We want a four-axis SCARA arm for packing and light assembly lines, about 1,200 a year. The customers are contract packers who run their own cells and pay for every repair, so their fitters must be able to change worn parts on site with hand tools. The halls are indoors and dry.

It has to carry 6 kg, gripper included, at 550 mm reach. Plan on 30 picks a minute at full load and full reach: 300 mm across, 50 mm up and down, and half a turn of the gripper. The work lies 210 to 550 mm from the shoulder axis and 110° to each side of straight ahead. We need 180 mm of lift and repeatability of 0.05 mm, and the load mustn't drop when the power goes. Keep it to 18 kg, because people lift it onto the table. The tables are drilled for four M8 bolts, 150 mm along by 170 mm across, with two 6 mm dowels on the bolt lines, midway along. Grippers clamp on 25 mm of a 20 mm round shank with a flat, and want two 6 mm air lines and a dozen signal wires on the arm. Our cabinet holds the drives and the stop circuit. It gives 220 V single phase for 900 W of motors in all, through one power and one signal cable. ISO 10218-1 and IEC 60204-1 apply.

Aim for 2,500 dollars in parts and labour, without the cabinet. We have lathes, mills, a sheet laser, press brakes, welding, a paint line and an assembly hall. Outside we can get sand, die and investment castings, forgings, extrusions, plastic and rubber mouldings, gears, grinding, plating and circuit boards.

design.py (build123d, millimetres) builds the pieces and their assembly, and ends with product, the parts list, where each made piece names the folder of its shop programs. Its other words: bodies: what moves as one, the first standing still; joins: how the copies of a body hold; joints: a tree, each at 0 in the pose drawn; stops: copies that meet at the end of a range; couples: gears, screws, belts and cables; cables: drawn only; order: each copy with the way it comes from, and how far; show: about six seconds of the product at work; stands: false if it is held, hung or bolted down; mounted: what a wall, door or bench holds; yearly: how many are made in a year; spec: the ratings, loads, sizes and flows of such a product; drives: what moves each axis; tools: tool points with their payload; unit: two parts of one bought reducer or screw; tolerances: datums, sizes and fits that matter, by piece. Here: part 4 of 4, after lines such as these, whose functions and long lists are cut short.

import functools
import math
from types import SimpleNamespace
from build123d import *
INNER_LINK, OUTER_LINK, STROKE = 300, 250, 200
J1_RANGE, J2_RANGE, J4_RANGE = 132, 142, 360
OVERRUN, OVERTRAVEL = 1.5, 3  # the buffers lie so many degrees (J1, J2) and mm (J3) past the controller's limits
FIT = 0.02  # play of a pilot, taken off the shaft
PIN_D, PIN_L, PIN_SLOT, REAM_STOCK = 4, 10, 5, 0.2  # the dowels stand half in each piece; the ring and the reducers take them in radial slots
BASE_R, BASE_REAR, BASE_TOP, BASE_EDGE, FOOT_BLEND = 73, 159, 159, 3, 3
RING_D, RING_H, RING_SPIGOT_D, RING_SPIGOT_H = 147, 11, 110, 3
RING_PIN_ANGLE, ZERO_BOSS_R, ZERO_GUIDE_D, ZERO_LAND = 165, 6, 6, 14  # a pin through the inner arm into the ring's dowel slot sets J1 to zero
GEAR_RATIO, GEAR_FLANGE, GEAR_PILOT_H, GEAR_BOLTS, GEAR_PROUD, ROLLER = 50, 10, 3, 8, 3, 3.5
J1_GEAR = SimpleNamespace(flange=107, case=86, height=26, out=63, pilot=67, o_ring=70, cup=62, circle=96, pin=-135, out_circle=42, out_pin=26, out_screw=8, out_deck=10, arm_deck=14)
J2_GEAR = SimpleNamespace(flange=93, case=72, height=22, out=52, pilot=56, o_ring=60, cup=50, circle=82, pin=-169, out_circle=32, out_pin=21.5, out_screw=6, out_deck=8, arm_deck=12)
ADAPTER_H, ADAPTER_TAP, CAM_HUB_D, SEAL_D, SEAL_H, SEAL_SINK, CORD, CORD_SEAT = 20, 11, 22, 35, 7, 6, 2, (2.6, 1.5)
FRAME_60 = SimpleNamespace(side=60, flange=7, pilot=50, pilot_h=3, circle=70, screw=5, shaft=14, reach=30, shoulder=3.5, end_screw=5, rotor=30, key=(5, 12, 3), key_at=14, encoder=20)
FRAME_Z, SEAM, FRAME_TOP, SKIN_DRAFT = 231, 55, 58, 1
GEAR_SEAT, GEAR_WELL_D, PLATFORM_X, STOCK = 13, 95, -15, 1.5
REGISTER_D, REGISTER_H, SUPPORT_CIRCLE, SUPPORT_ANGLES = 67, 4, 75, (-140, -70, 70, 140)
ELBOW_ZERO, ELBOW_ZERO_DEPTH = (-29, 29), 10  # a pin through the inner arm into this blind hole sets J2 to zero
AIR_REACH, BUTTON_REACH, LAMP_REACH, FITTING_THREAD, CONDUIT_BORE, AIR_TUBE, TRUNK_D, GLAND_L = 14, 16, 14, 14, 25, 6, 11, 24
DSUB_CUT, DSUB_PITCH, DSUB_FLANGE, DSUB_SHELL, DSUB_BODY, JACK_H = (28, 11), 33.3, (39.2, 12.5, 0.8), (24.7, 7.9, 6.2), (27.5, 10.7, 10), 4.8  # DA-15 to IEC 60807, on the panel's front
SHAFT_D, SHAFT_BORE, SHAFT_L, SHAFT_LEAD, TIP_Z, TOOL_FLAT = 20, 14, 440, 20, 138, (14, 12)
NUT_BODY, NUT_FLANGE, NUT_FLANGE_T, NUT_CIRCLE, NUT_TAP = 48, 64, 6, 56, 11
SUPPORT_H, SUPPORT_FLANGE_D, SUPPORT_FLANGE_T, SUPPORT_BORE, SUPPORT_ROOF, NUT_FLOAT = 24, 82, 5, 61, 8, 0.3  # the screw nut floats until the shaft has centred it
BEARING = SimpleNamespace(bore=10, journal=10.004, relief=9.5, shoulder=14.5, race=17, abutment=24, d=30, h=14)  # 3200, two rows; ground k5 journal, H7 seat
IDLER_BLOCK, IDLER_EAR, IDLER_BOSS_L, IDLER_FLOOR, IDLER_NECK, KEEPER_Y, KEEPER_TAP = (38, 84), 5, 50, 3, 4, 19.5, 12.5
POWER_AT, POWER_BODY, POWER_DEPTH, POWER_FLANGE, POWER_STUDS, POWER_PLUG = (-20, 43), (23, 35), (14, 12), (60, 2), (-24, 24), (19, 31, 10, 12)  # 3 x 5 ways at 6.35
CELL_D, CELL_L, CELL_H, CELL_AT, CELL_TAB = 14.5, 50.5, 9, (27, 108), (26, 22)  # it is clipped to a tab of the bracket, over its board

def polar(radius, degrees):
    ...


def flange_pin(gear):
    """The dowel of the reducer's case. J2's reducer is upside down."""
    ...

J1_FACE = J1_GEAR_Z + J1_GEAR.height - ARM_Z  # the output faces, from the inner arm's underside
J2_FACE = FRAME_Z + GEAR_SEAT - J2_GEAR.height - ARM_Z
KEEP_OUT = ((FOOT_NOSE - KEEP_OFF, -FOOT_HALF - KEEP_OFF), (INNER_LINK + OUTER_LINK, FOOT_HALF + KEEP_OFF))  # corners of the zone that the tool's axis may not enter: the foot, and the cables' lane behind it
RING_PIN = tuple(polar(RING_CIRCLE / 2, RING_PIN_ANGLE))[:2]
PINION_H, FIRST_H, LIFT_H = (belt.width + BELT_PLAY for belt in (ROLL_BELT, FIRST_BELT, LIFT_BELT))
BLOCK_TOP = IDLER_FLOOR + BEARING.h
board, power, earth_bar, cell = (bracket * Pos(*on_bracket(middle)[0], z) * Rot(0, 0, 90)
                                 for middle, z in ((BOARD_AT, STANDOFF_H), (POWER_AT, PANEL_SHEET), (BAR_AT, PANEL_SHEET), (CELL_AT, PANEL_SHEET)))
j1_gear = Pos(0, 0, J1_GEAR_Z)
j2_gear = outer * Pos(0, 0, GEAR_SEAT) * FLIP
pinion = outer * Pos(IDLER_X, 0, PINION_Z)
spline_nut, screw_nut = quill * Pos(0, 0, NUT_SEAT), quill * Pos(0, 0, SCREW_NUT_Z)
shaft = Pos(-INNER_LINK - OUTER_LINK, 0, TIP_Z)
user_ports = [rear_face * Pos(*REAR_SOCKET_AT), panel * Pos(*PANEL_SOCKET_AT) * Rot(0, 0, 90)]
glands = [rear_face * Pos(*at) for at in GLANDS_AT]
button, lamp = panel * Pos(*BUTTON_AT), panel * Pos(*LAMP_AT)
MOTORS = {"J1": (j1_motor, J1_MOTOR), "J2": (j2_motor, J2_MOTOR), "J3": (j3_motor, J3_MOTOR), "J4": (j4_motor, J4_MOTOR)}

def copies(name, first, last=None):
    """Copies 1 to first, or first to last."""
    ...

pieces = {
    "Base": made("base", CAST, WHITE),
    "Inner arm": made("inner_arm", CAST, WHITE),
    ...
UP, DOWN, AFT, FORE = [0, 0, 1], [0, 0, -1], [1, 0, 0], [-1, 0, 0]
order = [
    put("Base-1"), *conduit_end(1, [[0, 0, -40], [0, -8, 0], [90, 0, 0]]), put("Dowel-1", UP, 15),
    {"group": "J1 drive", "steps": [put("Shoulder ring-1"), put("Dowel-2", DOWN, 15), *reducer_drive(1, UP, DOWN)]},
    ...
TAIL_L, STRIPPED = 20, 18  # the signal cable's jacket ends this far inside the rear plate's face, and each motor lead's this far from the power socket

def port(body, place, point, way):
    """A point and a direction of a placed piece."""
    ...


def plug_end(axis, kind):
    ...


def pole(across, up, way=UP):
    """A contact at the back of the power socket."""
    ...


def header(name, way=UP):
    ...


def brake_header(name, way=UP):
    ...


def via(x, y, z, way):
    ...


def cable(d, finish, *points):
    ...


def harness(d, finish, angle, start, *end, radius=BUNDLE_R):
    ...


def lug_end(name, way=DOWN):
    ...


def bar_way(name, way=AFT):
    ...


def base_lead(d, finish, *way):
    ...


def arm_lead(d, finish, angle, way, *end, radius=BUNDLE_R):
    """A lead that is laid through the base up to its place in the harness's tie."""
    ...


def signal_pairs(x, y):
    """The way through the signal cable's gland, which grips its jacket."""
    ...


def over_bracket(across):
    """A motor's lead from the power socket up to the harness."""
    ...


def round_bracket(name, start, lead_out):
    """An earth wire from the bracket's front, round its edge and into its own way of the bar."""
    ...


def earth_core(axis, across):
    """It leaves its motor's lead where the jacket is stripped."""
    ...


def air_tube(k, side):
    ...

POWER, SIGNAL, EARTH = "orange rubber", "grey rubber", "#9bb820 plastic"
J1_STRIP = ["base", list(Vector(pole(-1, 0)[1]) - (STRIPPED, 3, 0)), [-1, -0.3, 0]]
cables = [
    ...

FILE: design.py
    cable(TRUNK_D - 0.4, POWER, *(port("base", glands[0], (0, 0, z), DOWN) for z in (GLAND_L - 2, -TAIL_L / 2)), port("base", power, (0, 0, POWER_DEPTH[1] + POWER_PLUG[3]), DOWN)),
    cable(TRUNK_D - 0.4, SIGNAL, *signal_pairs(0, 0)),
    cable(5, SIGNAL, *signal_pairs(-2, -1), header("trunk", DOWN)),
    cable(4, "black rubber", *signal_pairs(0, 3), header("24 V in", DOWN)),
    cable(5, POWER, pole(-1, 0, DOWN), J1_STRIP, plug_end("J1", "power")),
    base_lead(4, SIGNAL, header("J1"), 20, [(105, 56, 35), (50, 56, 34)], 20, plug_end("J1", "encoder")),
    base_lead(2, "red plastic", port("base", cell, (CELL_L / 2, 0, CELL_H), AFT), 8, [(88, 60, 58), (102, 48, 58)], 16, header("cell", DOWN)),  # long enough for either socket
    base_lead(2.5, EARTH, *round_bracket("supply", pole(1, -2, DOWN), 14)),
    base_lead(2, EARTH, *round_bracket("J1", [*J1_STRIP[:2], [0.3, -1, 0]], 14)),
    earth_core("J2", 1), earth_core("J3", 0), earth_core("J4", -1),
    base_lead(2.5, EARTH, *round_bracket("base", lug_end("base", UP), 24)),
    base_lead(2.5, EARTH, lug_end("rear plate", UP), 10, [(142, 58, 96), (142, 58, 22), (112, 30, 22), (130, -20, 22), (110, -56, 26)], 16, bar_way("rear plate")),
    arm_lead(5, POWER, -38, over_bracket(1), via(0, -38, 118, DOWN), plug_end("J2", "power")),
    arm_lead(5, POWER, -76, over_bracket(0), via(-18, -21, 134, (-1, -0.7, -0.7)), via(-72, -43, 119, FORE), plug_end("J3", "power")),
    arm_lead(5, POWER, -114, over_bracket(-1), via(-26, -18, 134, (-0.7, -0.3, -0.7)), plug_end("J4", "power")),
    harness(4, SIGNAL, 44, [header("J2")], plug_end("J2", "encoder")),
    harness(4, SIGNAL, 78, [header("J3")], via(-20, 24, 140, (-1, 0.7, 0)), via(-68, 42, 158, (-1, 0, 0.4)), plug_end("J3", "encoder")),
    harness(4, SIGNAL, 114, [header("J4")], via(-22, 18, 144, (-1, 0.45, 0)), plug_end("J4", "encoder")),
    arm_lead(4, "black rubber", 180, (header("24 V out"), 20, [(126, 8, 84)], 18), via(-17, 10, 150, (-1, 0.6, 0)), brake_header("harness", DOWN), radius=2),
    cable(3, "black rubber", brake_header("J3"), via(-62, -38, 160, (-1, -0.3, -0.3)), plug_end("J3", "brake")),
    cable(3, "black rubber", brake_header("J4"), via(-34, -27, 150, DOWN), plug_end("J4", "brake")),
    cable(2, "black rubber", brake_header("button"), via(-51, -4, 170, FORE), port("outer arm", button, (0, 0, -BUTTON_REACH), UP)),
    cable(2, "black rubber", brake_header("button"), via(-44, -13, 173, (-1, -0.9, 0)), port("outer arm", lamp, (0, 0, -LAMP_REACH), UP)),
    arm_lead(2.5, EARTH, 0, (bar_way("outer frame", FORE), 16, [(100, -56, 81), (104, -30, 84)], 36), via(12, -26, 136, (0.2, -0.8, -0.6)), via(13, -50, 100, DOWN), lug_end("outer frame"), radius=2),
    arm_lead(6, "dark grey rubber", 0, (port("base", user_ports[0], (0, 0, -DSUB_BODY[2]), DOWN), 22, [(110, -58, 107), (112, -58, 60)], 66), via(-19, 4, 136, FORE), via(-44, 12, 160, (-0.3, 0.1, 1)),
             port("outer arm", user_ports[1], (0, 0, -DSUB_BODY[2]), UP)),
    air_tube(0, -1), air_tube(1, 1),
]


def hinge(name, on, moves, place, swing=None):
    return {"name": name, "type": "hinge", "on": on, "moves": moves, "at": list(place.position), "axis": UP, **({"range": [-swing, swing]} if swing else {})}


def drive(axis, rated, peak, speed, **more):
    return {"joint": axis, "by": [f"{axis} motor stator-1", f"{axis} motor rotor-1"], "rated": rated, "peak": peak, "speed": speed, "brake": bool(MOTORS[axis][1].brake), **more}


def pilots(position, face, *bores, more=()):
    """The face on which a piece seats, and points in the bores that locate its bought units."""
    return {"general": "ISO 2768-mK", "datums": [list(face), list(bores[0])], "features": [*({"at": list(place), "size": "H7", "position": position} for place in bores), *more]}


def fit(size, position, *place):
    return {"at": list(place), "size": size, "position": position}


def level(band, *place):
    return {"at": list(place), "place": band}


def single(*names):
    return [f"{name}-1" for name in names]


product = {
    "name": "SCARA robot arm, 550 mm reach, 6 kg",
    "yearly": 1200,
    "pieces": pieces,
    "bodies": {
        "base": ["Base-1"],
        "inner arm": single("Inner arm", "J1 flexspline", "J2 flexspline", "J1 stop buffer") + copies("J1 output screw", 8) + copies("J2 output screw", 8) + copies("Access lid", 2)
        + copies("Lid screw, thread lock", 8) + copies("J2 stop screw, class 12.9", 2) + copies("Dowel", 3, 4),
        "outer arm": single("Outer frame", "J2 circular spline", "J2 crossed roller bearing", "J2 output seal", "J2 O-ring", "J2 adapter", "J2 motor stator", "J2 encoder", "J2 stop buffer", "Nose",
                            "Spline nut bearing", "Nut support", "Screw nut bearing", "Bearing block", "Bearing outer ring", "Second roll belt", "First roll belt", "Lift belt", "Roll motor plate",
                            "J4 motor stator", "J4 brake", "J4 encoder", "Lift motor plate", "J3 motor stator", "J3 brake", "J3 encoder", "Cover", "Back strap", "User panel", "Brake board",
                            "Brake release button", "Lamp", "Earth lug", "Earth screw")
        + [f"{name}-2" for name in ("Shaft seal", "Lift buffer", "Conduit fitting", "Harness clamp", "Conduit locknut", "Harness pad", "Cable tie", "User socket")]
        + [copy for row in (("Reducer screw", 9, 16), ("Motor unit screw", 5, 8), ("Adapter screw", 5, 8), ("Dowel", 5, 5), ("Nose screw", 6), ("Support screw", 4), ("Nut flange screw", 6),
                            ("Bearing keeper screw", 2), ("Slide screw", 6), ("Tension cam", 6), ("Cam screw", 6), ("Roll motor screw", 4), ("Lift motor screw", 4), ("Back insert", 4),
                            ("Motor plug", 2, 4), ("Encoder plug", 2, 4), ("Brake plug", 2),
                            ("Strap screw, thread lock", 4), ("Cover screw", 4), ("Post stud, thread lock", 2), ("Panel post", 2), ("Panel screw, thread lock", 2), ("Roof standoff", 4),
                            ("Roof washer", 4), ("Roof screw, locking patch", 4), ("Standoff", 5, 6), ("Board screw, thread lock", 5, 6), ("Air fitting", 3, 4), ("Panel nut", 3, 6), ("Jack screw", 3, 4))
           for copy in copies(*row)],
        "spline nut": single("Spline nut", "Spline nut pulley") + copies("Pulley screw, thread lock", 4),
        "shaft": ["Screw spline shaft-1"] + copies("Stop collar", 2) + copies("Collar screw, thread lock", 2) + copies("Circlip", 2),
        "screw nut": single("Ball screw nut", "Screw nut pulley", "Lift buffer") + copies("Pulley screw, thread lock", 5, 8),
        "intermediate": single("Intermediate shaft", "Bearing inner ring", "E-clip", "Long key", "Pinion pulley", "Intermediate pulley", "Pulley washer", "Intermediate screw, thread lock"),
        "J1 rotor": single("J1 motor rotor", "J1 wave generator", "Large key", "End washer", "End screw, thread lock"),
        "J2 rotor": single("J2 motor rotor", "J2 wave generator") + ["Large key-2", "End washer-2", "End screw, thread lock-2"],
        "J3 rotor": single("J3 motor rotor", "Lift belt flange", "Lift motor pulley", "Lift pulley cap", "Lift cap screw, thread lock") + ["Large key-3"],
        "J4 rotor": single("J4 motor rotor", "Roll motor pulley", "Roll pulley cap", "Roll cap screw, thread lock", "Roll belt flange", "Small key"),
    },
    "joins": [
        *([f"Shaft seal-{k}", f"J{k} adapter-1", "press"] for k in (1, 2)),
        ["J1 stop buffer-1", "Inner arm-1", "glue"], ["J2 stop buffer-1", "Outer frame-1", "glue"],
        *([f"Dowel-{k}", f"{name}-1", "press"] for k, name in enumerate(("Base", "Shoulder ring", "Inner arm", "Inner arm", "Outer frame"), 1)),
        *([f"{plug}-{k}", f"J{k} {part}-1", "press"] for plug, part in (("Motor plug", "motor stator"), ("Encoder plug", "encoder")) for k in range(1, 5)),  # pushed in and latched
        *([f"Brake plug-{k}", f"J{k + 2} brake-1", "press"] for k in (1, 2)),  # pushed in and latched
        ["Power plug-1", "Power socket-1", "press"],  # pushed in and latched
        ["Bearing inner ring-1", "Intermediate shaft-1", "press"],
        *([insert, "Cover-1", "press"] for insert in copies("Back insert", 4)),  # knurled and set hot
        *([part, "User panel-1", "press"] for part in copies("Roof standoff", 4) + copies("Standoff", 5, 6)), ["Stud-1", "Rear plate-1", "press"],  # self-clinching
        *([part, "Connector bracket-1", "press"] for part in copies("Standoff", 4) + copies("Stud", 2, 3) + copies("Earth bar stud", 2)),  # self-clinching
        *([ring, "Screw spline shaft-1", "clamp"] for ring in copies("Stop collar", 2)),
        *([f"{name}-{k}", f"Harness clamp-{k}", how] for name, how in (("Cable tie", "tie"), ("Harness pad", "glue")) for k in (1, 2)),
        ["Lift buffer-1", "Ball screw nut-1", "glue"], ["Lift buffer-2", "Nose-1", "glue"],
        ["Cell clip-1", "Connector bracket-1", "glue"], ["Backup cell-1", "Cell clip-1", "clamp"],  # the clip has an adhesive back
    ],
    # With the elbow folded, the lowered shaft can reach the base's foot, its rear corners and the robot cables. The controller keeps the tool's axis out of
    # KEEP_OUT, which no soft limit may narrow; a tool that is wider than the collar widens it by as much
    "joints": [
        hinge("J1", "base", "inner arm", j1_gear, J1_RANGE),
        hinge("J2", "inner arm", "outer arm", j2_gear, J2_RANGE),
        hinge("J4", "outer arm", "spline nut", spline_nut, J4_RANGE),
        {"name": "J3", "type": "slide", "on": "spline nut", "moves": "shaft", "at": list(spline_nut.position), "axis": UP, "range": [-STROKE - OVERTRAVEL, OVERTRAVEL]},
        hinge("screw nut", "outer arm", "screw nut", screw_nut),
        hinge("intermediate", "outer arm", "intermediate", pinion),
        *(hinge(f"{axis} rotor", "base" if axis == "J1" else "outer arm", f"{axis} rotor", place) for axis, (place, _) in MOTORS.items()),
    ],
    # J3's range runs from buffer to buffer, and the controller keeps to the stroke; the buffers of J1 and J2 meet their screws OVERRUN past the ranges
    "stops": [{"joint": "J3", "at": OVERTRAVEL, "between": ["Stop collar-1", "Lift buffer-2"]}, {"joint": "J3", "at": -STROKE - OVERTRAVEL, "between": ["Stop collar-2", "Lift buffer-1"]}],
    "couples": [
        {"follows": "J1 rotor", "drive": "J1", "ratio": -GEAR_RATIO, "between": single("J1 wave generator", "J1 flexspline"), "unit": True},
        {"follows": "J2 rotor", "drive": "J2", "ratio": GEAR_RATIO, "between": single("J2 wave generator", "J2 flexspline"), "unit": True},
        # The lift motor also turns the screw nut one for one with J4, so that the shaft keeps its height; only J3's share is listed
        {"follows": "screw nut", "drive": "J3", "ratio": -360 / SHAFT_LEAD, "between": single("Ball screw nut", "Screw spline shaft"), "unit": True},
        {"follows": "J3 rotor", "drive": "screw nut", "between": single("Lift motor pulley", "Screw nut pulley"), "belt": "Lift belt-1"},
        {"follows": "intermediate", "drive": "J4", "between": single("Pinion pulley", "Spline nut pulley"), "belt": "Second roll belt-1"},
        {"follows": "J4 rotor", "drive": "intermediate", "between": single("Roll motor pulley", "Intermediate pulley"), "belt": "First roll belt-1"},
    ],
    # At top speed the motors turn 3330, 5000, 4050 and 3840 rpm; they are rated at 3000 and allow 6000
    "drives": [drive("J1", 48, 125, 400), drive("J2", 24, 70, 600), drive("J3", 180, 540, 1100, **{"with": "J4"}), drive("J4", 3.4, 10, 2000)],
    "tools": [{"on": "Screw spline shaft-1", "at": list(shaft.position), "payload_kg": 6}],
    "cables": cables,
    "order": order,
    "show": [
        {"move": {"J1": -35, "J2": 80, "J4": -45}, "seconds": 1}, {"move": {"J3": -120}, "seconds": 0.6}, {"move": {"J3": 0}, "seconds": 0.6},
        {"move": {"J1": 75, "J2": -95, "J4": 200}, "seconds": 1.5}, {"move": {"J3": -120}, "seconds": 0.6}, {"move": {"J3": 0}, "seconds": 0.6},
        {"move": {"J1": 0, "J2": 0, "J4": 0}, "seconds": 1.1},
    ],
    "tolerances": {
        **{f"J{k} adapter": pilots(0.03, (gear.flange / 2 - 2, 0, ADAPTER_H), (gear.pilot / 2, 0, ADAPTER_H - 2), (FRAME_60.pilot / 2, 0, 2), more=[fit("H8", 0.05, SEAL_D / 2, 0, ADAPTER_H - SEAL_SINK - 3)])
           for k, gear in ((1, J1_GEAR), (2, J2_GEAR))},
        "Base": pilots(0.1, (RING_D / 2 - 2, 0, BASE_TOP), (RING_SPIGOT_D / 2, 0, BASE_TOP - 2), (*RING_PIN, BASE_TOP - 2)),
        "Shoulder ring": pilots(0.1, (RING_D / 2 - 2, 0, 0), (J1_GEAR.case / 2, 0, RING_H / 2), (*flange_pin(J1_GEAR), 2),
                                more=[level(0.02, *Vector(*RING_PIN, 2) + polar((PIN_D + FIT) / 2, RING_PIN_ANGLE + side)) for side in (-90, 90)]),
        # The elbow's seat lies within 0.03 of a plane parallel to the shoulder's, which keeps J2 parallel to J1
        "Inner arm": pilots(0.1, (J1_GEAR.out / 2 - 2, 0, J1_FACE), (J1_GEAR.out / 2, 0, J1_FACE - 1), (J2_GEAR.out / 2 - INNER_LINK, 0, J2_FACE + 1), (*RING_PIN, ZERO_LAND / 2),
                            Vector(-INNER_LINK, 0, J2_FACE - 4) + ELBOW_ZERO, more=[level(0.03, J2_GEAR.out / 2 - 2 - INNER_LINK, 0, J2_FACE)]),
        "Outer frame": pilots(0.08, (J2_GEAR.circle / 2, 0, GEAR_SEAT), (J2_GEAR.case / 2, 0, GEAR_SEAT / 2), (NUT_BODY / 2 - OUTER_LINK, 0, 0), (-REGISTER_D / 2 - OUTER_LINK, 0, FRAME_TOP - REGISTER_H / 2),
                              (*flange_pin(J2_GEAR), GEAR_SEAT - 2), (*ELBOW_ZERO, 0)),
        # The screw nut's float of 0.15 a side takes up what the frame's two bores and this spigot are off by
        "Nut support": {"general": "ISO 2768-mK", "datums": [[2 - SUPPORT_FLANGE_D / 2, 0, 0], [(FIT - REGISTER_D) / 2, 0, -1]],
                        "features": [fit("h7", 0.03, (FIT - REGISTER_D) / 2, 0, -1), fit("H8", 0.03, (NUT_BODY + NUT_FLOAT) / 2, 0, SUPPORT_H - 2), level(0.03, -NUT_CIRCLE / 2, 0, SUPPORT_H)]},
        "Bearing block": pilots(0.1, (0, IDLER_BOSS_L / 2, 0), (BEARING.d / 2, 0, BLOCK_TOP / 2)),
        "Intermediate shaft": {"general": "ISO 2768-mK", "datums": [[(BEARING.shoulder + BEARING.bore) / 4, 0, -IDLER_NECK], [BEARING.journal / 2, 0, -IDLER_NECK - BEARING.h / 2]],
                               "features": [fit("js5", 0.02, BEARING.journal / 2, 0, -IDLER_NECK - BEARING.h / 2), fit("h7", 0.02, (FIT - BEARING.bore) / 2, 0, PINION_H)]},
    },
    "stands": False,
    "mounted": ["Base-1"],
    "spec": {"grams": 18000, "volts": 220, "watts": 900, "keep_out": [list(corner) for corner in KEEP_OUT]},
}
